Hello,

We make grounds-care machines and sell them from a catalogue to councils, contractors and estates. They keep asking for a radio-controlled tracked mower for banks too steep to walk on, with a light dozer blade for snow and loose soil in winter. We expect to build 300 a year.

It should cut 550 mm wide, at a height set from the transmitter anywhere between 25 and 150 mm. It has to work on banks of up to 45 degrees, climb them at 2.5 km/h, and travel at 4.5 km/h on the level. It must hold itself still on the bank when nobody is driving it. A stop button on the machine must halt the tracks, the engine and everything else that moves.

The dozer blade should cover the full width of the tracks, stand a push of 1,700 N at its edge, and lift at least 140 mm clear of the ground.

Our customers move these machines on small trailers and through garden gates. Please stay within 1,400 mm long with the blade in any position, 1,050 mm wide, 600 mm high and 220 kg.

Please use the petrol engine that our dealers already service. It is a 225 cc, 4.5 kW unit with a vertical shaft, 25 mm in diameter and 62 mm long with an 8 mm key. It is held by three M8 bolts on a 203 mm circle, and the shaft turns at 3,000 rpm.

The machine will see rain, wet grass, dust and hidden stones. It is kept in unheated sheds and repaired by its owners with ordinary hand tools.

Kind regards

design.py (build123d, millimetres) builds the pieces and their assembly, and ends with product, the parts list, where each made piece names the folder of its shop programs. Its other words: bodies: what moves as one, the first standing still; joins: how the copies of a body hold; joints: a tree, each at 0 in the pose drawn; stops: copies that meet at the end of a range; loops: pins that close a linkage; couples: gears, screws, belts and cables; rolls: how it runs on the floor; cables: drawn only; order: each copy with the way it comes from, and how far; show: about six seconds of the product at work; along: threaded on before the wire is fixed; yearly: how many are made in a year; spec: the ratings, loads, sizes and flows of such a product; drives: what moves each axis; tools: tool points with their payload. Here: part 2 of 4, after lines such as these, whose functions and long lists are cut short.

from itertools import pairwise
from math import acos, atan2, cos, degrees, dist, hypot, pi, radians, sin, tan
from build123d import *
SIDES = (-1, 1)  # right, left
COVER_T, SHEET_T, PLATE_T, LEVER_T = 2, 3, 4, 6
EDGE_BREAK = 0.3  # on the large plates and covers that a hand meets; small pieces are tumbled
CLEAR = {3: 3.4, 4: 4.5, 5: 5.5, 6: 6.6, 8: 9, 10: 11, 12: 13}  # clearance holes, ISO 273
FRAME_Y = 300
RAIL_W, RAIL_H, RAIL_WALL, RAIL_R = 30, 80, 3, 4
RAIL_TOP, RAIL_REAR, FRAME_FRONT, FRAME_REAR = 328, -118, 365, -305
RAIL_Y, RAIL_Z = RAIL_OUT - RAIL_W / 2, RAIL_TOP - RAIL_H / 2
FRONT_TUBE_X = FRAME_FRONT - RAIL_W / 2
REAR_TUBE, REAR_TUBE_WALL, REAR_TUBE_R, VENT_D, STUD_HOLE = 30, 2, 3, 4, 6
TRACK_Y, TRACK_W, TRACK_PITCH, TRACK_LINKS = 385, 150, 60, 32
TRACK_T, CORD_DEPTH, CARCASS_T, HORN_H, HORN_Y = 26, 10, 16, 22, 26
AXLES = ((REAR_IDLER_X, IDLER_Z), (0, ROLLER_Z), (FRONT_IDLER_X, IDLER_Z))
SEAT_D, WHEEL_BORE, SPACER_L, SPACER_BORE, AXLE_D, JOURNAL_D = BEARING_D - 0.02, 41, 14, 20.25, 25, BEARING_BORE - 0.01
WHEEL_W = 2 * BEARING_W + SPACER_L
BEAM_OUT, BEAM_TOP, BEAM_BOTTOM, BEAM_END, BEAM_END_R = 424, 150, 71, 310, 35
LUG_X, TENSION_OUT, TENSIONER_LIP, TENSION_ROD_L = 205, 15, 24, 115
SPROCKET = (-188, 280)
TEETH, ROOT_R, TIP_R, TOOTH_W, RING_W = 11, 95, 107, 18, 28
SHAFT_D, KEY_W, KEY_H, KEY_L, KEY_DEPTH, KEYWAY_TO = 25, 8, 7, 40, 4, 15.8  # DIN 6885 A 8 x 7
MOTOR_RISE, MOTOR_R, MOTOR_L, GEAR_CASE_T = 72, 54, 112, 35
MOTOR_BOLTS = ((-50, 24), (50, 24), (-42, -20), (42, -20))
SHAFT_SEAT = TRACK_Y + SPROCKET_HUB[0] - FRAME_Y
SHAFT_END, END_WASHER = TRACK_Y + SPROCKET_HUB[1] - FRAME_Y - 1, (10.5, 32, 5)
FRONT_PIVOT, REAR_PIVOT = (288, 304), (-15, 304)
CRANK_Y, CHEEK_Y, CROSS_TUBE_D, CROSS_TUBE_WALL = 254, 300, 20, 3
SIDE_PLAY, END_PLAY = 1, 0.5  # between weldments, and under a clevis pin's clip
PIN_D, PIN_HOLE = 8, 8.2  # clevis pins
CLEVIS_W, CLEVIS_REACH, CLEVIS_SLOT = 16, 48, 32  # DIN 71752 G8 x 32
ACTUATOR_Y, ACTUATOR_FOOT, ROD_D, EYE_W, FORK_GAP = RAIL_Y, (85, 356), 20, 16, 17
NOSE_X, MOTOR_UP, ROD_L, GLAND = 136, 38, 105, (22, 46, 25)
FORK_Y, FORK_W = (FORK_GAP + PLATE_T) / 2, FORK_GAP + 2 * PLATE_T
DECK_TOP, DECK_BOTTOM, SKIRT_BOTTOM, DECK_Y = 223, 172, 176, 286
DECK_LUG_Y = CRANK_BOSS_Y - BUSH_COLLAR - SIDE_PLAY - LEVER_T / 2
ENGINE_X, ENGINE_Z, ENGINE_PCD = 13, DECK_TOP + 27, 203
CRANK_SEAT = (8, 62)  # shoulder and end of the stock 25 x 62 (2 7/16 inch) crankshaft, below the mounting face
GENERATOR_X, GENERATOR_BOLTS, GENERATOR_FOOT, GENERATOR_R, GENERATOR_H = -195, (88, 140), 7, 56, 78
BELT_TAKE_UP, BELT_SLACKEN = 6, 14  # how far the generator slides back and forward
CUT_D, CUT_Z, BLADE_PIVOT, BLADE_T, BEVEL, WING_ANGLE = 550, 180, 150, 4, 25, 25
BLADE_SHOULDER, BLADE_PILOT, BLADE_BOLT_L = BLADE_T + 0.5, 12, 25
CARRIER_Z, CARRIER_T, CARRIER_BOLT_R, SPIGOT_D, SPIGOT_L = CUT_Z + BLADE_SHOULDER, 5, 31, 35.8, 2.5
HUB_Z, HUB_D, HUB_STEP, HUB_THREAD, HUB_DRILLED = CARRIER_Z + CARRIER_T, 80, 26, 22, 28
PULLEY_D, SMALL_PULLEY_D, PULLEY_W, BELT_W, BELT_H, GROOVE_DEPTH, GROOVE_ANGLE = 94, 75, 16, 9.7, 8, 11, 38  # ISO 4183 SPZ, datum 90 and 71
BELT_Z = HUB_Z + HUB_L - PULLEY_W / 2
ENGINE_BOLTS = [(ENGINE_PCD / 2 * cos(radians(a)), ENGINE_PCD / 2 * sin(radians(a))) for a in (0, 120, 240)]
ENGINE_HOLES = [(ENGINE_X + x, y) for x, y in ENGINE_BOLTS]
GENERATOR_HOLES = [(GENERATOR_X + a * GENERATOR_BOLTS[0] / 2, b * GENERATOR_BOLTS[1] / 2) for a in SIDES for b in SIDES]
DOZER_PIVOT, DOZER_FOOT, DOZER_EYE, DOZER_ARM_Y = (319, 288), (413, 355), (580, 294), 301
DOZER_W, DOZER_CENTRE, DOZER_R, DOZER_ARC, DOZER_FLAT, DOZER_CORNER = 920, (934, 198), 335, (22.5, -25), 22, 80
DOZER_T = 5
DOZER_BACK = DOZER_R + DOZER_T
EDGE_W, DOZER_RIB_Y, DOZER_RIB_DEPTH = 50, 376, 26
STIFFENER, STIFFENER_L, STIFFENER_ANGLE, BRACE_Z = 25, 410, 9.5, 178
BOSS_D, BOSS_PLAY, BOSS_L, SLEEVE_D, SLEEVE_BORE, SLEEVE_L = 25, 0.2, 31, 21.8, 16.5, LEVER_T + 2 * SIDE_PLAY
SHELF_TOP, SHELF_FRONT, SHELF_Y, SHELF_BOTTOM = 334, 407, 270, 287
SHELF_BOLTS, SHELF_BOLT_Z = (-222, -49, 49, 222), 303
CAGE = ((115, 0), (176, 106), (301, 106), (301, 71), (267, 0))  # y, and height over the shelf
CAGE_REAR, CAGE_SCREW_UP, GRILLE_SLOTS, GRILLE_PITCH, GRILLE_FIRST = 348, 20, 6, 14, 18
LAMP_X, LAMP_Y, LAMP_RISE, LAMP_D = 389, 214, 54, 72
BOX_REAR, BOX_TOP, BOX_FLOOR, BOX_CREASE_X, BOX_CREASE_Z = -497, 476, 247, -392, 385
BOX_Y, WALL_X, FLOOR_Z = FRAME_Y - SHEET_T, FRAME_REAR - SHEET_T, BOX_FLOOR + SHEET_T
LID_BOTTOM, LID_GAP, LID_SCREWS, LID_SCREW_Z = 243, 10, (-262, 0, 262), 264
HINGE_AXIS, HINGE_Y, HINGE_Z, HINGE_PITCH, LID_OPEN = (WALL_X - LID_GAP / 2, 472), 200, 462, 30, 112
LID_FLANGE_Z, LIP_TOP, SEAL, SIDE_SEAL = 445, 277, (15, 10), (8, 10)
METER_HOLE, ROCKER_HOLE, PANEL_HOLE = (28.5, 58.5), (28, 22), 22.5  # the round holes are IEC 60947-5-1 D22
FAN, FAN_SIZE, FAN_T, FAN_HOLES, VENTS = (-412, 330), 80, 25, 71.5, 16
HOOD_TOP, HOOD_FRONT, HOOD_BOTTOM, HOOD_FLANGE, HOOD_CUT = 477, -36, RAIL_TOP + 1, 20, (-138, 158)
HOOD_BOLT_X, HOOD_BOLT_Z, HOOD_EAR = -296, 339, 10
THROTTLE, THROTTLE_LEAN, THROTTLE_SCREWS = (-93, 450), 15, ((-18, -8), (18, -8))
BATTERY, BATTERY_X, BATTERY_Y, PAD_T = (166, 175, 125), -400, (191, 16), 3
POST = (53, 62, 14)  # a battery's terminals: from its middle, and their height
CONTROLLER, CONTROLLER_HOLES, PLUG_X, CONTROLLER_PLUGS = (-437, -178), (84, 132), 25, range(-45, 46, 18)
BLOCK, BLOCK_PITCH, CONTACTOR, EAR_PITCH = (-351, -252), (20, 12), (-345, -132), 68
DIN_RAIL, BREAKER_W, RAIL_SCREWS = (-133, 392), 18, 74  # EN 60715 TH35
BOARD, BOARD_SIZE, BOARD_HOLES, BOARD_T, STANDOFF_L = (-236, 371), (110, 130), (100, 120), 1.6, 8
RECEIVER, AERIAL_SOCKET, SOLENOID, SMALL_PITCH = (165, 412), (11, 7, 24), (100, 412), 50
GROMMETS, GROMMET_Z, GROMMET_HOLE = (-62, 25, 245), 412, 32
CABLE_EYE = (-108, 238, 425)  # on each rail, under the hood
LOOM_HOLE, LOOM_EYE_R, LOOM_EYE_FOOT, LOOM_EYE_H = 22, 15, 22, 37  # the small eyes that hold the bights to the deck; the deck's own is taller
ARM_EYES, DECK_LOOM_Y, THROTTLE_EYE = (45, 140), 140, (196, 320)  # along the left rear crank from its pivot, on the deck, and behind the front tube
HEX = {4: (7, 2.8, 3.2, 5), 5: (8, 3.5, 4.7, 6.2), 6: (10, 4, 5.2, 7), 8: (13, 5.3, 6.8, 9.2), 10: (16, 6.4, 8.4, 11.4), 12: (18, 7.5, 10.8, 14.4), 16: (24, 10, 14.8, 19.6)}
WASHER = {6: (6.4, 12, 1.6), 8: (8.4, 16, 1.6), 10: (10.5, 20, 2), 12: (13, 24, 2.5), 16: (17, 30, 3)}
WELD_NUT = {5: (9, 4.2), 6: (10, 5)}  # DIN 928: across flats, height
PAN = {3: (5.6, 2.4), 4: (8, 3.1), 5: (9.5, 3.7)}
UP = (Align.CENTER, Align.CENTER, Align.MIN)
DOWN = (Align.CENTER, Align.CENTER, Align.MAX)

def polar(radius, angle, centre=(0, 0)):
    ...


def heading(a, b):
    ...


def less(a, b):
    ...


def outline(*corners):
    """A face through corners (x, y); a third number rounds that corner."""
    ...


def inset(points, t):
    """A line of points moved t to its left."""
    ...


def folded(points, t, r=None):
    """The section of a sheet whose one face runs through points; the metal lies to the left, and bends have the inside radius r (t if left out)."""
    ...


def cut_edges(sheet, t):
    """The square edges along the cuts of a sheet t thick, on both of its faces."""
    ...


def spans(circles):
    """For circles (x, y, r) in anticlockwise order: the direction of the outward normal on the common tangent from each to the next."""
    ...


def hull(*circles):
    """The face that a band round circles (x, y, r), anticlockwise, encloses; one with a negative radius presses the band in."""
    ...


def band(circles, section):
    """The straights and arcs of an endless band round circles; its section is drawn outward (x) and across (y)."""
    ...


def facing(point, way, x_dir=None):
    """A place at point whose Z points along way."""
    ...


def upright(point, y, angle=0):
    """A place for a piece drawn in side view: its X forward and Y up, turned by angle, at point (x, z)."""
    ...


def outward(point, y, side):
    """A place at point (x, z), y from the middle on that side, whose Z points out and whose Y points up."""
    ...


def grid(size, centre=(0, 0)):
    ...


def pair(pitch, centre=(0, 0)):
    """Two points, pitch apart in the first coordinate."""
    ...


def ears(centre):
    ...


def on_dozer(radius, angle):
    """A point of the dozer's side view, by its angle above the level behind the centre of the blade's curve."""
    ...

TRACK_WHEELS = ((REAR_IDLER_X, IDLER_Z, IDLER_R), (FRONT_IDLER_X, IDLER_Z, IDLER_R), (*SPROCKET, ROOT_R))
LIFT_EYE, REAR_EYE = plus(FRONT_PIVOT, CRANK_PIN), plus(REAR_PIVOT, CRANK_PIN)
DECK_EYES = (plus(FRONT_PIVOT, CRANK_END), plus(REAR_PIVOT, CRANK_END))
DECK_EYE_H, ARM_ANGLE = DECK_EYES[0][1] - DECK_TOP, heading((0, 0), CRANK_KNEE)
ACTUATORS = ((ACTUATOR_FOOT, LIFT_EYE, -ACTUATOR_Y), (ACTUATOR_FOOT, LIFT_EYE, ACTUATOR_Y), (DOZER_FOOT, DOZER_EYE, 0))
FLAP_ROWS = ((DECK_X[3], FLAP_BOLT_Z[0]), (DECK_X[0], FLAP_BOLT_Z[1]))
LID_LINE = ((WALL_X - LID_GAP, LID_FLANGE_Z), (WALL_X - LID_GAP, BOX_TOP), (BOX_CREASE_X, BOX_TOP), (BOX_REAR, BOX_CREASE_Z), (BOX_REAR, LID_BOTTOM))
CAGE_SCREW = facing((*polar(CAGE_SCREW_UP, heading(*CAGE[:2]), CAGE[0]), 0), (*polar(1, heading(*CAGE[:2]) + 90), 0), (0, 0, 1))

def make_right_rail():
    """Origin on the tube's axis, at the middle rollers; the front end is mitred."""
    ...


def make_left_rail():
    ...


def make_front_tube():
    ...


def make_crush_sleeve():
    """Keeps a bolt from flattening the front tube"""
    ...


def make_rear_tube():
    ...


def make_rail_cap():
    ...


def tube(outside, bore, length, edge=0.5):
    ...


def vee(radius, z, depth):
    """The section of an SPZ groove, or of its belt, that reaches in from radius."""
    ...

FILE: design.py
def make_carrier():
    """Plated, not painted, so that its bolts keep their load; the blade bolts' holes are reamed"""
    with BuildPart() as part:
        with BuildSketch():
            add(hull((-BLADE_PIVOT, 0, 22), (0, 0, 45)))
            mirror(about=Plane.YZ)
            Circle(SPIGOT_D / 2 + 0.15, mode=Mode.SUBTRACT)
            with GridLocations(0, 2 * CARRIER_BOLT_R, 1, 2):
                Circle(CLEAR[8] / 2, mode=Mode.SUBTRACT)
            with GridLocations(2 * BLADE_PIVOT, 0, 2, 1):
                Circle(BLADE_PILOT / 2, mode=Mode.SUBTRACT)
        extrude(amount=CARRIER_T)
    return part.part


BLADE_EDGE, BLADE_LAND = -32, 0.4
BLADE_TIP = CUT_D / 2 - BLADE_PIVOT  # an arc about the pivot, so that no corner leaves the cutting circle as the blade swings


def make_blade(ground=True):
    """Swings about the origin; a bevelled leading edge, and a wing that lifts the grass"""
    wing_from, wing_to, back = 60, BLADE_TIP - 10, 20
    with BuildPart() as part:
        with BuildSketch():
            add(outline((-back, -back, back), (35, -back, 10), (50, BLADE_EDGE), (BLADE_TIP + 5, BLADE_EDGE), (BLADE_TIP + 5, back), (-back, back, back)))
            Circle(BLADE_TIP, mode=Mode.INTERSECT)
            Circle(8.15, mode=Mode.SUBTRACT)
        extrude(amount=BLADE_T)
        with BuildSketch(Plane.YZ.offset(wing_from)):
            add(folded(((back, 0), (back + 4, 0), polar(24, WING_ANGLE, (back + 4, 0))), BLADE_T, 2 * BLADE_T))
        extrude(amount=wing_to - wing_from)
        if ground:
            with BuildSketch(Plane.YZ):
                Polygon((BLADE_EDGE, BLADE_LAND), (BLADE_EDGE + (BLADE_T - BLADE_LAND) / tan(radians(BEVEL)), BLADE_T), (BLADE_EDGE, BLADE_T), align=None)
            extrude(amount=BLADE_TIP, mode=Mode.SUBTRACT)
    return part.part


# ---------------------------------------------------------------- dozer

def make_dozer_blade(dressed=True):
    """Rolled, with a short flat at the foot for the wear edge."""
    top, foot = DOZER_ARC
    down = 270 - foot
    with BuildPart() as part:
        with BuildSketch(Plane.XZ):
            with BuildLine():
                for r in (DOZER_R, DOZER_BACK):
                    ThreePointArc(on_dozer(r, top), on_dozer(r, 0), on_dozer(r, foot))
                Line(on_dozer(DOZER_R, top), on_dozer(DOZER_BACK, top))
                Polyline(on_dozer(DOZER_R, foot), *[polar(DOZER_FLAT, down, on_dozer(r, foot)) for r in (DOZER_R, DOZER_BACK)], on_dozer(DOZER_BACK, foot))
            make_face()
        extrude(amount=DOZER_W / 2, both=True)
        below = 15  # the rounded corners are cut square to the plate this far under its top
        middle = top - degrees(below / DOZER_R)
        x, z = on_dozer(DOZER_R, middle)
        with BuildSketch(Plane((x, 0, z), x_dir=(0, 1, 0), z_dir=(cos(radians(middle)), 0, -sin(radians(middle))))):
            with Locations(*pair(DOZER_W - DOZER_CORNER + 2, (0, below + 1 - DOZER_CORNER / 2))):
                Rectangle(DOZER_CORNER + 2, DOZER_CORNER + 2)
            with Locations(*pair(DOZER_W - 2 * DOZER_CORNER, (0, below - DOZER_CORNER))):
                Circle(DOZER_CORNER + 1, mode=Mode.SUBTRACT)
        extrude(amount=15, both=True, mode=Mode.SUBTRACT)
        if dressed:
            chamfer(cut_edges(part.part, DOZER_T), EDGE_BREAK)
    return part.part


EDGE_BEVEL, EDGE_LAND = 35, 1


def make_dozer_edge(dressed=True):
    """X runs down the blade, Z points ahead."""
    with BuildPart() as part:
        Box(EDGE_W, DOZER_W, PLATE_T, align=(Align.MIN, Align.CENTER, Align.MIN))
        if dressed:
            chamfer(cut_edges(part.part, PLATE_T), EDGE_BREAK)
            with BuildSketch(Plane.XZ):
                Polygon((EDGE_W, EDGE_LAND), (EDGE_W, PLATE_T), (EDGE_W - (PLATE_T - EDGE_LAND) / tan(radians(EDGE_BEVEL)), PLATE_T), align=None)
            extrude(amount=DOZER_W, both=True, mode=Mode.SUBTRACT)
    return part.part


def make_dozer_rib():
    top, foot = DOZER_ARC
    back = DOZER_BACK + DOZER_RIB_DEPTH
    with BuildPart() as part:
        with BuildSketch():
            with BuildLine():
                for r, end in ((DOZER_BACK, top), (back, top - 2)):
                    ThreePointArc(on_dozer(r, end), on_dozer(r, 0), on_dozer(r, foot))
                Line(on_dozer(DOZER_BACK, top), on_dozer(back, top - 2))
                Polyline(on_dozer(DOZER_BACK, foot), polar(DOZER_FLAT - 2, 270 - foot, on_dozer(DOZER_BACK, foot)), polar(8, 270 - foot, on_dozer(back, foot)), on_dozer(back, foot))
            make_face()
        extrude(amount=LEVER_T / 2, both=True)
    return part.part


def make_dozer_arm(dressed=True):
    """A curved plate about its pivot; its end follows the blade's back, where a flare spreads the push."""
    upper, lower, *foot = (less(on_dozer(DOZER_BACK + out, a), DOZER_PIVOT) for out, a in ((0, -6.5), (0, -19), (-3, -0.5), (30, -8), (30, -15), (-3, -22)))
    with BuildPart() as part:
        with BuildSketch() as plate:
            with BuildLine():
                ThreePointArc(polar(22, 30), polar(22, 115), polar(22, 205))
                ThreePointArc(polar(22, 205), (111, -146), lower)
                Line(lower, upper)
                ThreePointArc(upper, (131, -85), polar(22, 30))
            make_face()
            fillet(plate.vertices().sort_by(Axis.X)[1], 15)
            add(outline(*foot))
            with Locations(less(DOZER_CENTRE, DOZER_PIVOT)):
                Circle(DOZER_BACK, mode=Mode.SUBTRACT)
            Circle(SLEEVE_D / 2 + 0.25, mode=Mode.SUBTRACT)
            with Locations((79, -77)):
                Circle(11, mode=Mode.SUBTRACT)
        extrude(amount=LEVER_T / 2, both=True)
        if dressed:
            chamfer(cut_edges(part.part, LEVER_T), EDGE_BREAK)
    return part.part


def make_dozer_brace():
    """Lies level, from an arm's inner face to the blade's back; drawn in plan for the left side."""
    y = DOZER_ARM_Y - LEVER_T / 2
    x = DOZER_CENTRE[0] - (DOZER_BACK ** 2 - (DOZER_CENTRE[1] - BRACE_Z - LEVER_T / 2) ** 2) ** 0.5
    with BuildPart() as part:
        with BuildSketch():
            Polygon((432, y), (x, 130), (x, 170), (470, y), align=None)
        extrude(amount=LEVER_T / 2, both=True)
    return part.part


def make_stiffener():
    with BuildPart() as part:
        with BuildSketch():
            RectangleRounded(STIFFENER, STIFFENER, REAR_TUBE_R)
            RectangleRounded(STIFFENER - 2 * REAR_TUBE_WALL, STIFFENER - 2 * REAR_TUBE_WALL, REAR_TUBE_R - REAR_TUBE_WALL, mode=Mode.SUBTRACT)
        extrude(amount=STIFFENER_L / 2, both=True)
    return part.part


def make_dozer_lug():
    """Takes the actuator's pin and straddles the stiffener."""
    corners = ((-5, 21.5, 0), (37.5, 16.5, 10), (37, 6, 30), (22, -6, 200), (22, -17, 100), (6, -25, 0), (-5, -25, 0))  # behind the blade, angle, radius
    with BuildPart() as part:
        with BuildSketch():
            add(outline(*[(*less(on_dozer(DOZER_BACK + out, a), DOZER_EYE), r) for out, a, r in corners]))
            with Locations(less(on_dozer(DOZER_BACK, STIFFENER_ANGLE), DOZER_EYE)):
                Rectangle(2 * STIFFENER, STIFFENER + 0.5, -STIFFENER_ANGLE, mode=Mode.SUBTRACT)
            with Locations(less(DOZER_CENTRE, DOZER_EYE)):
                Circle(DOZER_BACK, mode=Mode.SUBTRACT)
            Circle(PIN_HOLE / 2, mode=Mode.SUBTRACT)
        extrude(amount=PLATE_T / 2, both=True)
    return part.part


def make_dozer_sleeve():
    return tube(SLEEVE_D, SLEEVE_BORE, SLEEVE_L, 0.3)


# ---------------------------------------------------------------- lamp bar

def make_shelf(dressed=True):
    with BuildPart() as part:
        with BuildSketch(Plane.XZ):
            add(folded(((SHELF_FRONT, SHELF_TOP), (FRAME_FRONT, SHELF_TOP), (FRAME_FRONT, SHELF_BOTTOM)), SHEET_T))
        extrude(amount=SHELF_Y, both=True)
        if dressed:
            chamfer(cut_edges(part.part, SHEET_T), EDGE_BREAK)
        with Locations(*[(LAMP_X, side * LAMP_Y, SHELF_TOP) for side in SIDES]):
            Hole(CLEAR[8] / 2, SHEET_T)
        with Locations(*[facing((FRAME_FRONT + SHEET_T, y, SHELF_BOLT_Z), (1, 0, 0)) for y in SHELF_BOLTS]):
            Hole(CLEAR[10] / 2, SHEET_T)
    return part.part


def make_lamp_cage():
    """Top and both walls of a lamp housing, in one strip; on the right, a screw in the inner wall takes the tie of the dozer's lead."""
    foot = polar(COVER_T / tan(radians(heading(*CAGE[:2]))), heading(*CAGE[:2]), CAGE[0])
    with BuildPart() as part:
        with BuildSketch():
            add(folded((*CAGE[:0:-1], foot), COVER_T))
        extrude(amount=(SHELF_FRONT - COVER_T - CAGE_REAR) / 2, both=True)
        with Locations(CAGE_SCREW):
            Hole(CLEAR[5] / 2, 2 * COVER_T)
    return part.part


def make_lamp_grille():
    """The housing's face; its slots follow the slanting walls."""
    margin, slot = 22, 7
    with BuildPart() as part:
        with BuildSketch():
            add(outline(CAGE[0], *[(*p, 2 * COVER_T) for p in CAGE[1:-1]], CAGE[-1]))
            for k in range(GRILLE_SLOTS):
                z = GRILLE_FIRST + k * GRILLE_PITCH
                inner = CAGE[0][0] + (CAGE[1][0] - CAGE[0][0]) * z / CAGE[1][1] + margin - 6
                outer = CAGE[4][0] + (CAGE[3][0] - CAGE[4][0]) * z / CAGE[3][1] - margin - 8
                with Locations(((inner + outer) / 2, z)):
                    SlotOverall(outer - inner, slot, mode=Mode.SUBTRACT)
        extrude(amount=COVER_T / 2, both=True)
    return part.part


def make_dozer_bracket():
    """Welded to the top and back of the front tube; it reaches over the shelf, 1 clear of it."""
    front, top = less((FRAME_FRONT, RAIL_TOP), DOZER_FOOT)
    rear, over = front - RAIL_W, SHELF_TOP + 1 - DOZER_FOOT[1]
    with BuildPart() as part:
        with BuildSketch():
            add(hull((0, 0, 10), (-16, 10, 10), (rear - 4, top + 8, 6), (rear - 4, top - 20, 6), (-5, over + 1, 4)))
            add(outline((rear, top - 40), (rear, top), (front - RAIL_R, top), (front - RAIL_R + over - top, over), (20, over), (20, top - 40)), mode=Mode.SUBTRACT)
            Circle(PIN_HOLE / 2, mode=Mode.SUBTRACT)
        extrude(amount=PLATE_T / 2, both=True)
    return part.part


# ---------------------------------------------------------------- standard parts

def hexagon(flats, height):
    """A hexagon with both ends turned off to the flats."""
    with BuildPart() as part:
        with BuildSketch():
            RegularPolygon(flats / 2, 6, major_radius=False)
        extrude(amount=height)
        with BuildSketch(Plane.XZ):
            Polygon((0, 0), (flats / 2, 0), (flats * 0.6, flats * 0.06), (flats * 0.6, height - flats * 0.06), (flats / 2, height), (0, height), align=None)
        revolve(axis=Axis.Z, mode=Mode.INTERSECT)
    return part.part


def make_bolt(d, length, head=None):
    with BuildPart() as part:
        add(hexagon(*(head or HEX[d][:2])))
        Cylinder(d / 2, length, align=DOWN)
    return part.part


def make_button_screw(length):
    """ISO 7380-2 M12: low and domed, where the deck passes"""
    with BuildPart() as part:
        with BuildSketch(Plane.XZ):
            with BuildLine():
                Polyline((5, 6.6), (0, 6.6), (0, -length), (6, -length), (6, 0), (12, 0), (12, 2), (10, 2))
                RadiusArc((10, 2), (5, 6.6), -13)
            make_face()
        revolve(axis=Axis.Z)
        with BuildSketch(Plane.XY.offset(6.6)):
            RegularPolygon(4, 6, major_radius=False)
        extrude(amount=-4.2, mode=Mode.SUBTRACT)
    return part.part


def make_nut(d, lock=False, height=None):
    flats, _, plain, locking = HEX[d]
    with BuildPart() as part:
        add(hexagon(flats, height or plain))
        if lock:
            with Locations((0, 0, plain)):
                Cone(flats * 0.47, flats * 0.4, locking - plain, align=UP)
        Hole(d / 2)
    return part.part


def make_weld_nut(d):
    flats, height = WELD_NUT[d]
    with BuildPart() as part:
        Box(flats, flats, height, align=UP)
        Hole(d / 2)
    return part.part


def make_washer(bore, outside, thickness):
    with BuildPart() as part:
        Cylinder(outside / 2, thickness, align=UP)
        Hole(bore / 2)
    return part.part


def make_screw(d, length):
    head, height = PAN[d]
    with BuildPart() as part:
        Cylinder(head / 2, height, align=UP)
        fillet(part.edges().sort_by(Axis.Z)[-1], height * 0.55)
        with Locations((0, 0, height)):
            for turn in (0, 90):
                Box(head * 0.5, d * 0.2, height, rotation=(0, 0, turn), mode=Mode.SUBTRACT)
        Cylinder(d / 2, length, align=DOWN)
    return part.part


def make_rod(d, length):
    with BuildPart() as part:
        Cylinder(d / 2, length, align=DOWN)
    return part.part


def make_clip(groove, outside, thickness):
    with BuildPart() as part:
        Cylinder(outside / 2, thickness, align=UP)
        Hole(groove / 2)
        Box(outside, groove * 0.84, 3 * thickness, align=(Align.MIN, Align.CENTER, Align.CENTER), mode=Mode.SUBTRACT)
    return part.part


def make_clevis_pin(grip):
    """Grooved for a DIN 6799 6 clip."""
    with BuildPart() as part:
        Cylinder(6, 2.5, align=UP)
        Cylinder(PIN_D / 2 - 0.02, grip + 2.5, align=DOWN)
        chamfer([part.edges().sort_by(Axis.Z)[k] for k in (0, -1)], 0.6)
        with BuildSketch(Plane.XY.offset(-grip)):
            Circle(PIN_D)
            Circle(3, mode=Mode.SUBTRACT)
        extrude(amount=-0.75, mode=Mode.SUBTRACT)
    return part.part


def make_clevis():
    with BuildPart() as part:
        with BuildSketch():
            add(outline((-10, -CLEVIS_W / 2, 5), (CLEVIS_SLOT + 5, -CLEVIS_W / 2), (CLEVIS_SLOT + 5, CLEVIS_W / 2), (-10, CLEVIS_W / 2, 5)))
        extrude(amount=CLEVIS_W / 2, both=True)
        with BuildSketch(Plane.YZ.offset(CLEVIS_SLOT)):
            Circle(7)
        extrude(amount=CLEVIS_REACH - CLEVIS_SLOT)
        Box(2 * CLEVIS_SLOT, CLEVIS_W, PIN_D, mode=Mode.SUBTRACT)
        Hole(PIN_D / 2 + 0.03)
        with Locations(facing((CLEVIS_REACH, 0, 0), (1, 0, 0))):
            Hole(4, CLEVIS_REACH - CLEVIS_SLOT)
    return part.part


def make_key():
    with BuildPart() as part:
        with BuildSketch(Plane.XZ):
            SlotOverall(KEY_L, KEY_W, rotation=90)
        extrude(amount=-KEY_H)
    return part.part


def make_blade_bolt():
    """The blade swings on the shoulder, and a plain pilot carries its pull into the carrier"""
    with BuildPart() as part:
        add(hexagon(24, 5))
        Cylinder(8, BLADE_SHOULDER, align=DOWN)
        Cylinder(BLADE_PILOT / 2 - 0.02, BLADE_SHOULDER + CARRIER_T - 0.5, align=DOWN)
        Cylinder(5, BLADE_BOLT_L, align=DOWN)
    return part.part


def make_standoff():
    with BuildPart() as part:
        add(hexagon(5.5, STANDOFF_L))
        Cylinder(1.5, 5, align=DOWN)
        with Locations((0, 0, STANDOFF_L)):
            Hole(1.5, 6)
    return part.part


def make_tube_plug():
    """Its ribs are drawn as they are before they go in"""
    bore = CROSS_TUBE_D / 2 - CROSS_TUBE_WALL
    with BuildPart() as part:
        Cylinder(CROSS_TUBE_D / 2, 1.5, align=UP)
        Cylinder(bore - 1, 12, align=DOWN)
        with Locations((0, 0, -3), (0, 0, -6), (0, 0, -9)):
            Cylinder(bore + 0.3, 1.2)
    return part.part


def make_grommet(hole=GROMMET_HOLE):
    r, rim = hole / 2, hole / 2 * 9 / 8
    with BuildPart() as part:
        with BuildSketch(Plane.XZ):
            add(outline((r - 2, -2), (rim, -2, 1), (rim, 0), (r, 0), (r, SHEET_T), (rim, SHEET_T), (rim, SHEET_T + 2, 1), (r - 2, SHEET_T + 2)))
        revolve(axis=Axis.Z)
    return part.part

# ---------------------------------------------------------------- track and belt

def track_places(shift):
    """A place for each link, shift pitches on from the drive pocket over the sprocket: X along the track, Y across, Z outward from its inner face."""
    cords = [(x, z, r + CORD_DEPTH) for x, z, r in TRACK_WHEELS]
    normals, runs = spans(cords), []
    for k in (2, 0, 1):
        c, following = cords[k], cords[(k + 1) % 3]
        runs.append((c, normals[k - 1], radians((normals[k] - normals[k - 1]) % 360) * c[2], True))
        runs.append((c, normals[k], dist(polar(c[2], normals[k], c), polar(following[2], normals[k], following)), False))
    length, places = sum(run[2] for run in runs), []
    for link in range(TRACK_LINKS):
        s = (radians((90 - normals[1]) % 360) * cords[2][2] + (link + shift) * length / TRACK_LINKS) % length
        for c, angle, run, curved in runs:
            if 0 <= s < run:
                angle += degrees(s / c[2]) * curved
                point = polar(s * (not curved), angle + 90, polar(c[2] - CORD_DEPTH, angle, c))
                places.append(Location(Plane(point, x_dir=polar(1, angle + 90), z_dir=polar(1, angle))))
            s -= run
    return places


def make_track():
    """Drawn in side view: carcass, staggered Y lugs with their sipes, two rows of guide horns and the pockets for the sprocket's teeth."""
    w = TRACK_W / 2
    top = outline((14, w), (4, w), (4, 56), (-4, 47), (-17, 46), (-17, 33), (-4, 31), (2, 16), (11, 16), (9, 32), (7, 46), (14, 57)).outer_wire()
    with BuildPart() as lug:
        add(Solid.make_loft([Pos(0, 0, 7) * top.offset_2d(6, kind=Kind.INTERSECTION), Pos(0, 0, TRACK_T + 1) * top], ruled=True))
        with Locations(*[(0, y, TRACK_T) for y in (24, 39, 51, 64)]):
            Box(TRACK_PITCH, 1, 5, mode=Mode.SUBTRACT)
    with BuildPart() as boss:  # over a core bar, marked with a cross
        Box(22, 18, 5)
        with Locations(*[Pos(0, 0, 2.5) * Rot(0, 0, turn) for turn in (-40, 40)]):
            Box(22, 1.5, 2, mode=Mode.SUBTRACT)
    horn = Solid.make_loft([Pos(0, 0, 4) * Wire.make_rect(20, 19), Pos(0, 0, -HORN_H) * Wire.make_rect(9, 9)], ruled=True)
    with BuildPart() as part:
        with Locations(*track_places(0.25)):
            add(lug.part)
        with Locations(*track_places(0.75)):
            add(Rot(0, 0, 180) * lug.part)
        with BuildSketch():
            add(hull(*[(x, z, r + TRACK_T) for x, z, r in TRACK_WHEELS]))
        extrude(amount=w - 1, both=True, mode=Mode.INTERSECT)
        add(band(TRACK_WHEELS, outline((0, -40), (4, -w), (11, -w), (CARCASS_T, -30), (CARCASS_T, 30), (11, w), (4, w), (0, 40))))
        with Locations(*[place * Pos(0, side * HORN_Y) for place in track_places(0.5) for side in SIDES]):
            add(horn)
        with Locations(*track_places(0)):
            Box(36, TOOTH_W + 4, 2 * (TIP_R - ROOT_R) + 1, mode=Mode.SUBTRACT)
        with Locations(*[place * Pos(0, 0, CARCASS_T) for place in track_places(0.5)]):
            add(boss.part)
    return part.part


def make_belt():
    with BuildPart() as part:
        add(band(((GENERATOR_X, 0, SMALL_PULLEY_D / 2), (ENGINE_X, 0, PULLEY_D / 2)), vee(0, 0, BELT_H)))
    return part.part


# ---------------------------------------------------------------- gearmotor: origin on the output axis at the mounting face, Z out, Y up

def make_gear_case():
    with BuildPart() as part:
        with BuildSketch():
            add(hull((*MOTOR_BOLTS[2], 11), (0, 0, 42), (*MOTOR_BOLTS[3], 11), (*MOTOR_BOLTS[1], 12), (0, 60, 26), (*MOTOR_BOLTS[0], 12)))
        extrude(amount=GEAR_CASE_T)
        Cylinder(26, SHAFT_SEAT - 3, align=UP)
        with Locations((0, MOTOR_RISE, -8)):
            Cylinder(MOTOR_R + 1, 13, align=UP)
        with Locations(*MOTOR_BOLTS):
            Hole(CLEAR[8] / 2)
        with Locations((0, 0, 5)):
            Cylinder(15.05, SHAFT_SEAT, align=UP, mode=Mode.SUBTRACT)
    return part.part


def make_motor_can():
    with BuildPart() as part:
        with Locations((0, MOTOR_RISE, -8)):
            Cylinder(MOTOR_R - 1, MOTOR_L - 32, align=DOWN)
    return part.part


def make_motor_brake():
    """The end shield with the spring-applied brake and the cable's plug."""
    with BuildPart() as part:
        with Locations((0, MOTOR_RISE, 24 - MOTOR_L)):
            Cylinder(MOTOR_R, 12, align=DOWN)
            Cylinder(MOTOR_R - 10, 24, align=DOWN)
        fillet(part.edges().sort_by(Axis.Z)[0], 4)
        for z in (15, 19):  # turned grooves in the rim
            with BuildSketch(Plane.XY.offset(z - MOTOR_L)):
                with Locations((0, MOTOR_RISE)):
                    Circle(MOTOR_R + 1)
                    Circle(MOTOR_R - 1, mode=Mode.SUBTRACT)
            extrude(amount=1.2, mode=Mode.SUBTRACT)
        with Locations((0, MOTOR_RISE + 24, -MOTOR_L)):
            Cylinder(9, 14, align=DOWN)
    return part.part


def keyed_shaft(start, shoulder, end, thread):
    """A shaft along Z with a shoulder, a key seat on +Y and a tapped end."""
    with BuildPart() as part:
        with Locations((0, 0, start)):
            Cylinder(15, shoulder - start, align=UP)
            Cylinder(SHAFT_D / 2 - 0.01, end - start, align=UP)
        chamfer(part.edges().sort_by(Axis.Z)[-1], 0.8)
        with Locations((0, SHAFT_D / 2 - KEY_DEPTH, (shoulder + end) / 2)):
            add(make_key(), mode=Mode.SUBTRACT)
        with Locations((0, 0, end)):
            Hole(thread / 2, 30)
    return part.part


def make_output_shaft():
    return keyed_shaft(5.1, SHAFT_SEAT, SHAFT_END, 10)


# ---------------------------------------------------------------- linear actuator: origin at the rear eye, X along the rod, Y toward the motor

def make_actuator_body():
    with BuildPart() as part:
        with BuildSketch(Plane.YZ.offset(12)):
            add(outline((-18, -20, 8), (MOTOR_UP + 20, -20, 16), (MOTOR_UP + 20, 20, 16), (-18, 20, 8)))
        extrude(amount=23)
        fillet(part.faces().sort_by(Axis.X)[0].edges(), 3)
        with BuildSketch(Plane.YZ.offset(29)):  # the seam of the gearbox's cover
            Rectangle(4 * MOTOR_UP, 50)
            add(outline((-17, -19, 7), (MOTOR_UP + 19, -19, 15), (MOTOR_UP + 19, 19, 15), (-17, 19, 7)), mode=Mode.SUBTRACT)
        extrude(amount=1, mode=Mode.SUBTRACT)
        with Locations(*[facing((35, 20, side * 15.5), (1, 0, 0)) for side in SIDES]):  # its screws
            Cylinder(3, 3, align=UP)
        with Locations(GLAND):  # elbow gland
            Cylinder(5, 2 * (GLAND[2] - 20))
            Cylinder(4, 9, rotation=(0, -90, 0), align=UP)
        with BuildSketch(Plane.YZ.offset(35)):
            add(outline((-17, -15, 6), (16, -15, 6), (16, 15, 6), (-17, 15, 6)))
        extrude(amount=NOSE_X - 43)
        with BuildSketch():
            add(outline((-9, -9, 8.9), (13, -9), (13, 9), (-9, 9, 8.9)))
        extrude(amount=EYE_W / 2, both=True)
        for x, length in ((35, 7), (109, 4)):  # the motor's end shields
            with BuildSketch(Plane.YZ.offset(x)):
                with Locations((MOTOR_UP, 0)):
                    Circle(19)
            extrude(amount=length)
        with BuildSketch(Plane.YZ.offset(35)):
            with Locations((MOTOR_UP, 0)):
                Circle(4)
        extrude(amount=81)
        Hole(PIN_D / 2 + 0.03)
        with Locations(facing((NOSE_X, 0, 0), (1, 0, 0))):
            Hole(ROD_D / 2 + 0.05, NOSE_X - 36)
    return part.part


def make_actuator_motor():
    with BuildPart() as part:
        with BuildSketch(Plane.YZ.offset(42)):
            with Locations((MOTOR_UP, 0)):
                Circle(19)
                Circle(4, mode=Mode.SUBTRACT)
        extrude(amount=67)
    return part.part


def make_actuator_wiper():
    with BuildPart() as part:
        with BuildSketch(Plane.YZ.offset(NOSE_X - 8)):
            add(outline((-17, -15, 6), (16, -15, 6), (16, 15, 6), (-17, 15, 6)))
            Circle(ROD_D / 2 + 0.05, mode=Mode.SUBTRACT)
        extrude(amount=8)
        chamfer(part.faces().sort_by(Axis.X)[-1].outer_wire().edges(), 2)
    return part.part


def make_actuator_rod(slot=0):
    """Origin at its eye. A lift rod's eye is a slot: the deck's weight keeps the pin at its near end."""
    with BuildPart() as part:
        with BuildSketch(Plane.YZ.offset(-ROD_L)):
            Circle(ROD_D / 2)
        extrude(amount=ROD_L + slot + 9)
        chamfer(part.edges().sort_by(Axis.X)[-1], 1)
        with Locations(*[(slot / 2, 0, side * (EYE_W / 2 + 2)) for side in SIDES]):
            Box(26 + slot, ROD_D, 4, mode=Mode.SUBTRACT)
        with BuildSketch():
            r = PIN_D / 2 + 0.03
            add(hull((0, 0, r), (slot, 0, r)) if slot else Circle(r, mode=Mode.PRIVATE))
        extrude(amount=EYE_W, both=True, mode=Mode.SUBTRACT)
    return part.part


# ---------------------------------------------------------------- engine: origin on the crankshaft at the mounting face

CASE_TOP, BORE_Y, BORE_Z, HEAD_X = 103, 32, 65, 228
TANK_CAP, STARTER = (-113, 98), (-52, 132)


def make_engine_block():
    """Sump with its three-bolt flange, crankcase, finned cylinder, carburettor, starter motor and dipstick tube."""
    with BuildPart() as part:
        with BuildSketch():
            add(hull(*[(*p, 14) for p in ENGINE_BOLTS]))
            Circle(84)
        extrude(amount=22)
        for z, r in ((22, 82), (40, 92), (CASE_TOP, 92)):
            with BuildSketch(Plane.XY.offset(z)):
                Circle(r)
        loft(ruled=True)
        with Locations((HEAD_X / 2, BORE_Y, BORE_Z)):
            Box(HEAD_X, 72, 62)
        with Locations(*[(x, BORE_Y - 6, BORE_Z - 4) for x in range(100, HEAD_X - 12, 12)]):
            Box(4, 104, 2 * (CASE_TOP - BORE_Z + 4))
        with Locations((165, 100, BORE_Z - 10)):  # carburettor and float bowl
            Box(36, 70, 30)
            with Locations((0, 20, -10)):
                Cylinder(20, 36, align=DOWN)
        with Locations((*STARTER, CASE_TOP)):
            Cylinder(30, 78, align=DOWN)
            with Locations((10, -35, -35)):
                Box(40, 50, 40)
        with Locations(facing((-30, -70, 27), (-0.2, -0.6, 0.8))):
            Cylinder(11, 112, align=UP)
            with Locations((0, 0, 112)):  # ribbed dipstick cap
                Cylinder(16, 16, align=UP)
                with PolarLocations(16, 12):
                    Cylinder(2, 14, align=UP)
        with Locations(facing((HEAD_X - 14, -8, BORE_Z + 12), (0.6, -0.6, -0.2))):  # spark plug cap
            Cylinder(9, 50, align=UP)
        with Locations(*[facing((*p, 0), (0, 0, -1)) for p in ENGINE_BOLTS]):
            Hole(4, 20)
        Cylinder(15.05, 80, align=UP, mode=Mode.SUBTRACT)
    return part.part


def make_engine_shroud():
    """The blower housing with its nose, ribs, chevrons and louvres, the recoil starter's cage and grip, the fuel tank and the air filter."""
    deck, crown = 167, 215
    with BuildPart() as part:
        for z, r, nose, half in ((CASE_TOP, 112, 213, 76), (129, 114, 214, 76), (147, 113, 208, 73), (160, 108, 172, 70), (deck, 99, 128, 62)):
            with BuildSketch(Plane.XY.offset(z)):
                add(hull((0, 0, r), (nose - 22, 22 - half, 22), (nose - 22, half - 22, 22)))
        housing = loft()
        with BuildPart():  # two chevrons between two ribs, raised on the nose
            with BuildSketch(Plane.XY.offset(deck - 25)):
                for tips, half, notch, apex in ((88, 54, 112, 132), (130, 32, 156, 184)):
                    Polygon((tips, -half), (apex, 0), (tips, half), (notch, 0), align=None)
                for side in SIDES:
                    add(hull((66, side * 76, 3), (196, side * 36, 3)))
            extrude(amount=35)
            add(Pos(0, 0, 2.5) * housing, mode=Mode.INTERSECT)
        with Locations(*[(x, side * (103 - x / 6), deck) for x in (60, 72, 84) for side in SIDES]):  # louvres
            Box(5, 12, 24, mode=Mode.SUBTRACT)
        with BuildPart() as cage:
            with BuildSketch(Plane.XZ):
                add(outline((99, deck - 2), (97, deck + 5), (75, crown, 6), (0, crown), (0, deck - 2)))
                add(outline((93, deck + 4), (73, crown - 4), (44, crown - 4), (62, deck + 4)), mode=Mode.SUBTRACT)
            revolve(axis=Axis.Z)
            with Locations(*[Rot(0, 0, a + b) * Pos(88, 0, deck + z) for a in range(30, 390, 60) for b in (-20, -10, 0, 10, 20) for z in (13, 25, 37)]):
                Box(32, 10, 9, mode=Mode.SUBTRACT)
            with Locations(*[Rot(0, 0, a) * Pos(57, 0, crown) for a in range(0, 360, 15)]):
                Box(20, 8, 10, mode=Mode.SUBTRACT)
            with Locations((0, 0, crown)):
                Cylinder(36, 3)
            with Locations(*[(*polar(98, a), deck - 6) for a in (0, 120, 240)]):  # feet and their screws
                Cylinder(8, 12, align=UP)
                Cylinder(4.5, 18, align=UP)
        with BuildPart():  # recoil grip
            with Locations(facing((-52, -32, deck + 10), (-68, -34, 36))):
                Cylinder(9, 84, align=UP)
            with Locations(facing((-120, -66, crown - 2), (0.33, -0.91, 0.24))):
                Cylinder(10, 72)
        with BuildPart() as tank:
            with BuildSketch(Plane.XY.offset(CASE_TOP + 2)):
                add(outline((-158, -125, 30), (-60, -125, 15), (-60, 140, 15), (-158, 140, 30)))
            extrude(amount=62)
            fillet(tank.faces().sort_by(Axis.Z)[-1].edges(), 12)
            with Locations((*TANK_CAP, deck - 4)):
                Cylinder(24, 30, align=UP)
            with BuildSketch(Plane.XY.offset(deck + 20)):
                with Locations(TANK_CAP):
                    Circle(30)
                    with PolarLocations(30, 16):
                        Circle(2.5)
            extrude(amount=22)
        with BuildPart() as air:
            with BuildSketch(Plane.XY.offset(BORE_Z + 5)):
                add(outline((90, 100, 16), (205, 84, 20), (205, 172, 26), (90, 172, 26)))
            extrude(amount=94)
            fillet(air.faces().sort_by(Axis.Z)[-1].edges(), 14)
            with Locations((146, 135, deck)):
                Cylinder(13, 8)
                Box(8, 36, 18)
            with Locations((115, 90, deck - 40)):  # intake duct
                Box(30, 50, 36)
    return part.part


def make_valve_cover():
    with BuildPart() as part:
        with BuildSketch(Plane.YZ.offset(HEAD_X)):
            with Locations((BORE_Y, BORE_Z)):
                RectangleRounded(78, 68, 9)
        extrude(amount=5)
        with BuildSketch(Plane.YZ.offset(HEAD_X)):
            with Locations((BORE_Y, BORE_Z)):
                RectangleRounded(64, 56, 18)
        extrude(amount=20)
        fillet(part.faces().sort_by(Axis.X)[-1].edges(), 6)
        with Locations(Pos(HEAD_X + 19, BORE_Y, BORE_Z + 12) * Rot(20, 0, 0)):  # pressed rib
            Box(6, 44, 4)
        with Locations(*[facing((HEAD_X + 5, y, z), (1, 0, 0)) for y, z in grid((65, 56), (BORE_Y, BORE_Z))]):
            add(hexagon(8, 5))
    return part.part


def make_muffler():
    with BuildPart() as part:
        with Locations((180, -108, BORE_Z - 4)):
            Box(100, 70, 82)
        fillet(part.edges(), 12)
        with Locations(*[(x, -143, BORE_Z - 4) for x in range(150, 220, 12)]):
            Box(5, 6, 50, mode=Mode.SUBTRACT)
        with Locations(facing((174, -26, BORE_Z - 4), (0, -1, 0))):
            Box(28, 36, 6, align=UP)
            Cylinder(12, 52, align=UP)
    return part.part


def make_crankshaft():
    """Z runs down from the mounting face."""
    return keyed_shaft(-79.9, *CRANK_SEAT, 9.525)


def make_generator():
    with BuildPart() as part:
        with BuildSketch():
            RectangleRounded(GENERATOR_BOLTS[0] + 46, GENERATOR_BOLTS[1] + 20, 10)
            with Locations(*grid(GENERATOR_BOLTS, ((BELT_TAKE_UP - BELT_SLACKEN) / 2, 0))):  # slots to fit and tension the belt
                SlotCenterToCenter(BELT_TAKE_UP + BELT_SLACKEN, CLEAR[6], mode=Mode.SUBTRACT)
        extrude(amount=GENERATOR_FOOT)
        Cylinder(GENERATOR_R, GENERATOR_H, align=UP)
        with PolarLocations(GENERATOR_R, 16):
            Box(8, 3, GENERATOR_H - 6, align=UP)
        with Locations((0, 0, GENERATOR_H)):  # rectifier and regulator
            Box(50, 90, 18, align=UP)
        with Locations((0, GENERATOR_R, 30)):  # terminal box
            Box(30, 24, 24)
        Cylinder(8.55, 70, align=UP, mode=Mode.SUBTRACT)
    return part.part


def make_generator_rotor():
    z = BELT_Z - ENGINE_Z
    with BuildPart() as part:
        with BuildSketch(Plane.XZ):
            Polygon((0, 69.9), (8.5, 69.9), (8.5, z + PULLEY_W / 2), (SMALL_PULLEY_D / 2, z + PULLEY_W / 2), (SMALL_PULLEY_D / 2, z - PULLEY_W / 2), (0, z - PULLEY_W / 2), align=None)
            add(vee(SMALL_PULLEY_D / 2, z, GROOVE_DEPTH), mode=Mode.SUBTRACT)
        revolve(axis=Axis.Z)
    return part.part


# ---------------------------------------------------------------- lamps, throttle and panel devices

def make_lamp():
    """Stands on its foot, tapped M8, and shines along X."""
    with BuildPart() as part:
        with BuildSketch():
            add(outline((-22, 0), (8, 0), (8, LAMP_D / 2), (-4, LAMP_D / 2), (-22, LAMP_D / 2 - 12, 4)))
        revolve(axis=Axis.X)
        with Locations(*[(-20, y, 0) for y in range(-15, 16, 10)]):
            Box(14, 2, 40)
        with Locations((0, 0, -LAMP_RISE)):
            Box(16, 30, LAMP_RISE - LAMP_D / 2 + 5, align=UP)
            Cylinder(4, 15, align=UP, mode=Mode.SUBTRACT)
    return part.part


def make_lens():
    with BuildPart() as part:
        with BuildSketch(Plane.YZ.offset(8)):
            Circle(LAMP_D / 2 - 1)
        extrude(amount=3)
        with Locations(*[(11, *polar(21, a)) for a in range(0, 360, 60)], (11, 0, 0)):
            Cone(9, 5, 4, rotation=(0, 90, 0))
    return part.part


THROTTLE_W, LEVER_OUT = 34, 22


def make_throttle():
    """Z points out from the hood; tapped M5 behind."""
    with BuildPart() as part:
        Cylinder(37, THROTTLE_W, align=UP)
        fillet(part.edges().sort_by(Axis.Z)[-1], 6)
        with Locations((0, -45, THROTTLE_W / 2)):
            Box(20, 30, 20)
        with BuildSketch(Plane.XY.offset(LEVER_OUT)):
            Circle(16)
            Polygon((0, -12), (45, 30), (0, 60), (-45, 30), align=None)
            Circle(5, mode=Mode.SUBTRACT)
        extrude(amount=1.55, both=True, mode=Mode.SUBTRACT)
        with Locations((0, 0, THROTTLE_W)):  # the friction screw and its washer
            Cylinder(11, 1.5, align=UP)
            add(hexagon(10, 5))
        with Locations(*THROTTLE_SCREWS):
            Cylinder(2.5, 12, align=UP, mode=Mode.SUBTRACT)
    return part.part


def make_throttle_lever():
    with BuildPart() as part:
        with BuildSketch():
            add(hull((0, 0, 12), (0, 60, 4)))
            Circle(5.05, mode=Mode.SUBTRACT)
        extrude(amount=1.5, both=True)
        for y, size in ((54, (9, 10)), (82, (12, 20))):
            with BuildSketch(Plane.XZ.offset(-y)):
                RectangleRounded(*size, 3)
        loft()
        with Locations((0, 86)):
            Cylinder(7.5, 55)
        fillet([part.edges().sort_by(Axis.Z)[k] for k in (0, -1)], 3)
    return part.part


def snap_in(bezel, hole, depth):
    """A panel device's bezel and body, with a barb on two sides behind the lid."""
    with BuildPart() as part:
        with BuildSketch():
            RectangleRounded(*bezel, 1.5)
        extrude(amount=2.5)
        Box(hole[0] - 0.3, hole[1] - 0.3, depth, align=DOWN)
        with BuildSketch(Plane.XZ):
            Polygon((hole[0] / 2 - 1, -COVER_T), (hole[0] / 2 + 0.5, -COVER_T), (hole[0] / 2 - 1, -10), align=None)
            mirror(about=Plane.YZ)
        extrude(amount=5, both=True)
    return part.part


def make_meter():
    with BuildPart() as part:
        add(snap_in((33, 62), METER_HOLE, 14))
        with Locations((2, 0, 2.5)):
            Box(18, 50, 1.2, mode=Mode.SUBTRACT)
        with Locations((-11, -4, 2.5), (-11, -16, 2.5)):
            Cylinder(2, 1.5)
    return part.part


def make_rocker_body():
    return snap_in((31, 25), ROCKER_HOLE, 24)


def make_rocker():
    with BuildPart() as part:
        with BuildSketch(Plane.XZ):
            Polygon((-11, 2.5), (11, 2.5), (11, 8), (0, 4.5), (-11, 3.5), align=None)
        extrude(amount=8.5, both=True)
    return part.part


def round_device(head, height, depth):
    """A head over a barrel threaded M22 x 1."""
    with BuildPart() as part:
        Cylinder(head / 2, height, align=UP)
        fillet(part.edges().sort_by(Axis.Z)[-1], min(height / 2, 3))
        Cylinder(11, 14, align=DOWN)
        Cylinder(9.5, depth, align=DOWN)
    return part.part


def make_pilot_lamp():
    return round_device(29, 11, 40)


def make_button():
    with BuildPart() as part:
        add(round_device(25, 2.5, 32))
        with BuildSketch(Plane.XY.offset(2.5)):
            Circle(9)
            Circle(8, mode=Mode.SUBTRACT)
        extrude(amount=-1, mode=Mode.SUBTRACT)
    return part.part


def make_aerial():
    """A ceramic patch under a flat plastic cap, outside the steel box and facing the operator."""
    return round_device(27, 3.5, 14)


def make_stop_guard():
    """The stop switch's yellow guard and barrel."""
    with BuildPart() as part:
        with BuildSketch(Plane.XZ):
            Polygon((0, 0), (25, 0), (26, 41), (23, 41), (21.5, 8), (0, 8), align=None)
        revolve(axis=Axis.Z)
        with BuildSketch(Plane.XZ):
            add(outline((-16, 14, 12), (16, 14, 12), (24, 42), (-24, 42)))
        extrude(amount=30, both=True, mode=Mode.SUBTRACT)
        Cylinder(11, 14, align=DOWN)
        Cylinder(9.5, 24, align=DOWN)
        with Locations((0, 0, 8)):
            Hole(7.05, 18)
        with BuildSketch(Plane.XY.offset(-16)):  # groove for the contact block's catches
            Circle(10)
            Circle(9, mode=Mode.SUBTRACT)
        extrude(amount=-3, mode=Mode.SUBTRACT)
    return part.part


def make_stop_button():
    with BuildPart() as part:
        with BuildSketch(Plane.XZ):
            add(outline((0, -4), (7, -4), (7, 16), (19, 17), (19, 26, 4), (0, 29)))
        revolve(axis=Axis.Z)
    return part.part


def make_stop_contacts():
    with BuildPart() as part:
        with Locations((0, 0, -16)):
            Box(30, 40, 36, align=DOWN)
            Hole(9.55, 8)
            with GridLocations(20, 0, 2, 1):
                Box(2, 6, 3, align=DOWN)
    return part.part


def make_panel_nut():
    with BuildPart() as part:
        add(hexagon(26, 5))
        Hole(11)
    return part.part


def hinge_leaf(side):
    """Half of a shut hinge about its axis: the wall's (1) with the pin, or the lid's (-1). Tapped M4"""
    width, knuckle, drop = HINGE_PITCH + 20, LID_GAP / 2 - 0.5, HINGE_AXIS[1] - HINGE_Z
    with BuildPart() as part:
        with Locations((side * (LID_GAP - knuckle) / 2, 0, -1)):
            Box(knuckle, width, drop + 4, align=DOWN)
        Cylinder(knuckle, width, rotation=(90, 0, 0))
        with Locations(*[(0, y, 0) for y in ((-width / 2, width / 2) if side > 0 else (0,))]):
            Cylinder(knuckle + 0.2, width / 2 + 0.1, rotation=(90, 0, 0), mode=Mode.SUBTRACT)
        Cylinder(2 if side > 0 else 2.03, width, rotation=(90, 0, 0), mode=Mode.ADD if side > 0 else Mode.SUBTRACT)
        with Locations(*[facing((0, y, -drop), (1, 0, 0)) for y, _ in pair(HINGE_PITCH)]):
            Hole(2)
    return part.part


def make_lid_seal():
    """Drawn at its free thickness; the shut lid squeezes it by a third"""
    with BuildPart() as part:
        Box(2 * BOX_Y, SEAL[1], SEAL[0], align=UP)
    return part.part


def make_side_seal():
    """Foam tape under the lid's edge, from the front seal to the tray's lip. Drawn at its free width; the box's side squeezes it by a quarter"""
    line = (*LID_LINE[:-1], (BOX_REAR, LIP_TOP + 1))
    under = inset(line, COVER_T)
    with BuildPart() as part:
        with BuildSketch():
            add(outline(under[0], *[(*p, COVER_T) for p in under[1:-1]], under[-1], *inset(line, COVER_T + SIDE_SEAL[1])[::-1]))
        extrude(amount=SIDE_SEAL[0] / 2, both=True)
    return part.part


# ---------------------------------------------------------------- inside the box

def make_battery():
    with BuildPart() as part:
        with BuildSketch():
            RectangleRounded(*BATTERY[:2], 5)
        extrude(amount=BATTERY[2])
        with Locations(*[(POST[0], side * POST[1], BATTERY[2]) for side in SIDES]):
            Cylinder(9, POST[2], align=UP)
    return part.part


def make_fan():
    with BuildPart() as part:
        with BuildSketch():
            RectangleRounded(FAN_SIZE, FAN_SIZE, 4)
            Circle(FAN_SIZE / 2 - 2, mode=Mode.SUBTRACT)
            with GridLocations(FAN_HOLES, FAN_HOLES, 2, 2):
                Circle(CLEAR[4] / 2, mode=Mode.SUBTRACT)
        extrude(amount=FAN_T)
        Cylinder(16, 3, align=UP)
        for turn in (0, 90):
            Box(FAN_SIZE - 2, 3, 3, rotation=(0, 0, turn), align=UP)
        Cylinder(2, FAN_T - 4, align=UP)
    return part.part


def make_fan_rotor():
    with BuildPart() as part:
        with Locations((0, 0, 3.2)):
            Cylinder(16, FAN_T - 5, align=UP)
        with Locations(*[Rot(0, 0, a * 360 / 7) * Pos(24, 0, FAN_T / 2 + 1) * Rot(40, 0, 0) for a in range(7)]):
            Box(22, 22, 1.2)
        Cylinder(2.05, FAN_T - 3.9, align=UP, mode=Mode.SUBTRACT)
    return part.part


def eared(size, holes):
    """A housing on a 3 mm foot with holes for M4 screws."""
    with BuildPart() as part:
        with BuildSketch():
            RectangleRounded(*size[:2], 3)
        extrude(amount=size[2])
        with BuildSketch():
            RectangleRounded(*[max(2 * max(p[k] for p in holes) + 12, size[k] - 8) for k in (0, 1)], 3)
            with Locations(*holes):
                Circle(CLEAR[4] / 2, mode=Mode.SUBTRACT)
        extrude(amount=3)
    return part.part


def make_controller():
    with BuildPart() as part:
        add(eared((96, 116, 44), grid(CONTROLLER_HOLES)))
        with Locations(*[(x, 0, 44) for x in range(-42, 0, 8)]):  # heat sink
            Box(2.5, 110, 12, align=UP)
        with Locations(*[(PLUG_X, y, 44) for y in CONTROLLER_PLUGS]):  # power and signal plugs
            Box(16, 14, 10, align=UP)
    return part.part


def make_block():
    with BuildPart() as part:
        add(eared((40, 54, 30), ears((0, 0))))
        with Locations((0, 0, 30)):
            with GridLocations(*BLOCK_PITCH, 2, 4):
                Hole(4.5, 5)
    return part.part


def make_contactor():
    with BuildPart() as part:
        add(eared((42, 50, 42), ears((0, 0))))
        with Locations((0, -14, 42), (0, 14, 42)):
            Cylinder(7, 10, align=UP)
    return part.part


def make_din_rail():
    with BuildPart() as part:
        with BuildSketch(Plane.YZ):
            Polygon((-17.5, 7.5), (-17.5, 6.5), (-13.5, 6.5), (-13.5, 0), (13.5, 0), (13.5, 6.5), (17.5, 6.5), (17.5, 7.5), (12.5, 7.5), (12.5, 1), (-12.5, 1), (-12.5, 7.5), align=None)
        extrude(amount=RAIL_SCREWS / 2 + 8, both=True)
        with Locations(*pair(RAIL_SCREWS)):
            Hole(CLEAR[4] / 2)
    return part.part


def make_breaker():
    """Hooks behind the rail's lips."""
    half = ((40, 4), (40, 48), (22.5, 48), (22.5, 66))
    with BuildPart() as part:
        with BuildSketch(Plane.YZ):
            Polygon(*half, (6, 66), (9, 76), (3, 77), (-2, 66), *[(-y, z) for y, z in half[::-1]], (-16.8, 4), (-16.8, 6.5), (-17.5, 6.5), (-17.5, 7.5), (17.5, 7.5), (17.5, 6.5), (16.8, 6.5), (16.8, 4), align=None)
        extrude(amount=BREAKER_W / 2 - 0.1, both=True)
    return part.part


def make_receiver():
    with BuildPart() as part:
        add(eared((38, 28, 16), pair(SMALL_PITCH)))
        with Locations(AERIAL_SOCKET):
            Cylinder(3, 10, align=DOWN)
    return part.part


def make_solenoid():
    with BuildPart() as part:
        add(eared((30, 30, 10), pair(SMALL_PITCH)))
        with Locations((0, 0, 26)):
            Cylinder(18, 50, rotation=(90, 0, 0))
            with Locations((-9, 28, 0), (9, 28, 0)):
                Cylinder(4, 14, rotation=(90, 0, 0))
    return part.part


# ---------------------------------------------------------------- places; the right side comes first

WHEELS = [(point, side) for side in SIDES for point in AXLES]
END_AXLES = [(point, side) for point, side in WHEELS if point[0]]
CRANKS = [(pivot, side) for pivot in (FRONT_PIVOT, REAR_PIVOT) for side in SIDES]
LUGS = [(eye, side) for eye in DECK_EYES for side in SIDES]
MOTORS = [outward(SPROCKET, FRAME_Y, side) for side in SIDES]
TENSIONERS = [facing((x, side * BEAM_OUT, z), (0, side, 0), (-x, 0, 0)) for (x, z), side in END_AXLES]
LUG_PLACES = [Location(Plane((x / abs(x) * LUG_X, side * BEAM_OUT, z), x_dir=(0, 0, 1), z_dir=(-side, 0, 0))) for (x, z), side in END_AXLES]
ACTUATOR_BODIES = [upright(foot, y, heading(foot, eye)) for foot, eye, y in ACTUATORS]
ACTUATOR_RODS = [upright(eye, y, heading(foot, eye)) for foot, eye, y in ACTUATORS]
CLEVISES = [upright(eye, side * CRANK_Y, turn) for side in SIDES for eye, turn in ((LIFT_EYE, 180), (REAR_EYE, 0))]
FORK_PINS = [*(outward(ACTUATOR_FOOT, ACTUATOR_Y + FORK_W / 2, side) for side in SIDES), *(outward(point, FORK_W / 2, -1) for point in (DOZER_FOOT, DOZER_EYE))]
LONG_PIN_GRIP = CHEEK_Y + LEVER_T / 2 - CRANK_Y + CLEVIS_W / 2 + END_PLAY
LONG_PINS = [outward(LIFT_EYE, CHEEK_Y + LEVER_T / 2, side) for side in SIDES]
SHORT_PINS = [outward(REAR_EYE, CRANK_Y + CLEVIS_W / 2, side) for side in SIDES]
FLAPS = [facing((x, 0, z), (x, 0, 0), (0, x, 0)) for x, z in FLAP_ROWS]
ENGINE = Pos(ENGINE_X, 0, ENGINE_Z)
CRANKSHAFT = ENGINE * Rot(0, 0, -90) * Rot(0, 180, 0)
BLADES = [Pos(ENGINE_X, 0, CUT_Z) * Rot(0, 0, turn) * Pos(BLADE_PIVOT, 0) for turn in (0, 180)]
CAGES = [facing((0, 0, SHELF_TOP), (side, 0, 0), (0, side, 0)) for side in SIDES]
CAGE_STRIPS = [Pos((CAGE_REAR + SHELF_FRONT - COVER_T) / 2, 0) * place for place in CAGES]
TIE_SCREW = CAGE_STRIPS[0] * CAGE_SCREW
HOOD_BOLTS = [place for side in SIDES for place in (outward((HOOD_BOLT_X, HOOD_BOLT_Z), FRAME_Y, side), facing((HOOD_FRONT, side * RAIL_Y, HOOD_BOLT_Z), (1, 0, 0)))]
LAMPS = [Pos(LAMP_X, side * LAMP_Y, SHELF_TOP + LAMP_RISE) for side in SIDES]
THROTTLE_PLACE = outward(THROTTLE, FRAME_Y, 1)
FAN_PLACE = facing((FAN[0], -BOX_Y, FAN[1]), (0, 1, 0))
BATTERY_TRAY = Pos(BATTERY_X, sum(BATTERY_Y) / 2, FLOOR_Z)
BATTERY_TOP = FLOOR_Z + COVER_T + PAD_T + BATTERY[2]
HINGES = [Pos(HINGE_AXIS[0], side * HINGE_Y, HINGE_AXIS[1]) for side in SIDES]
CABLE_EYES = [facing((CABLE_EYE[0], side * CABLE_EYE[1], CABLE_EYE[2]), (side, 0, 0), (0, side, 0)) for side in SIDES]
LOOM_Y = CRANK_Y - LEVER_T / 2 - LOOM_EYE_H
LOOM_EYES = [*(upright(REAR_PIVOT, LOOM_Y, ARM_ANGLE) * Pos(r, 0) * Rot(90, 90, 0) for r in ARM_EYES), upright(DECK_EYES[1], DECK_LOOM_Y)]
THROTTLE_EYE_PLACE = Pos(FRAME_FRONT - RAIL_W - LOOM_EYE_H, *THROTTLE_EYE) * Rot(0, 0, 90)
FLIP = Rot(180, 0, 0)


def inside_wall(point, off=0):
    """A place at point (y, z) on the inner face of the box's front wall."""
    return facing((WALL_X - off, *point), (-1, 0, 0), (0, -1, 0))


def outside_wall(point, off=0):
    return facing((FRAME_REAR + off, *point), (1, 0, 0))


def raised(z):
    return Pos(0, 0, z)


def copies(piece, places):
    return [place * piece for place in places]


if __name__ == "__main__":
    washer = {d: make_washer(*sizes) for d, sizes in WASHER.items()}
    inner_rings = [outward(point, TRACK_Y + y, side) for point, side in WHEELS for y in (-WHEEL_W / 2, SPACER_L / 2)]
    axle_ends = [outward(point, BEAM_OUT + PLATE_T * bool(point[0]), side) for point, side in WHEELS]

    deck_bolts = [facing((x, side * (DECK_LUG_Y - LEVER_T / 2), z), (0, -side, 0)) for (x, z), side in LUGS]
    dozer_bolts = [outward(DOZER_PIVOT, RAIL_Y - RAIL_W / 2 + BOSS_L + SLEEVE_L, side) for side in SIDES]
    shelf_bolts = [facing((FRAME_FRONT - RAIL_W, y, SHELF_BOLT_Z), (-1, 0, 0)) for y in SHELF_BOLTS]
    shelf_nuts = [facing((FRAME_FRONT + SHEET_T, y, SHELF_BOLT_Z), (1, 0, 0)) for y in SHELF_BOLTS]
    generator_bolts = [Pos(*point, ENGINE_Z + GENERATOR_FOOT) for point in GENERATOR_HOLES]
    fan_screws = [FAN_PLACE * Pos(*point) for point in grid((FAN_HOLES, FAN_HOLES))]
    lamp_bolts = [place * raised(-LAMP_RISE - SHEET_T) * FLIP for place in LAMPS]
    engine_bolts = [Pos(*point, DECK_TOP - SHEET_T) * FLIP for point in ENGINE_HOLES]
    cutter_end = Pos(ENGINE_X, 0, HUB_Z - SPIGOT_L) * FLIP
    carrier_bolts = [Pos(ENGINE_X, side * CARRIER_BOLT_R, CARRIER_Z) * FLIP for side in SIDES]
    blade_nuts = [place * raised(HUB_Z - CUT_Z) for place in BLADES]
    standoffs = [inside_wall(point) for point in grid(BOARD_HOLES, BOARD)]
    edge_x, edge_z = on_dozer(DOZER_R, DOZER_ARC[1])
    assembly = Compound(children=[
        Pos(0, -RAIL_Y, RAIL_Z) * make_right_rail(),  # Right rail-1
        Pos(0, RAIL_Y, RAIL_Z) * make_left_rail(),  # Left rail-1
        Pos(FRONT_TUBE_X, 0, RAIL_Z) * make_front_tube(),  # Front tube-1
        *copies(make_crush_sleeve(), shelf_bolts),  # Crush sleeve
        Pos(FRAME_REAR + REAR_TUBE / 2, 0, RAIL_TOP - REAR_TUBE / 2) * make_rear_tube(),  # Rear tube-1
        *copies(make_rail_cap(), [facing((RAIL_REAR, side * RAIL_Y, RAIL_Z), (-1, 0, 0)) for side in SIDES]),  # Rail cap
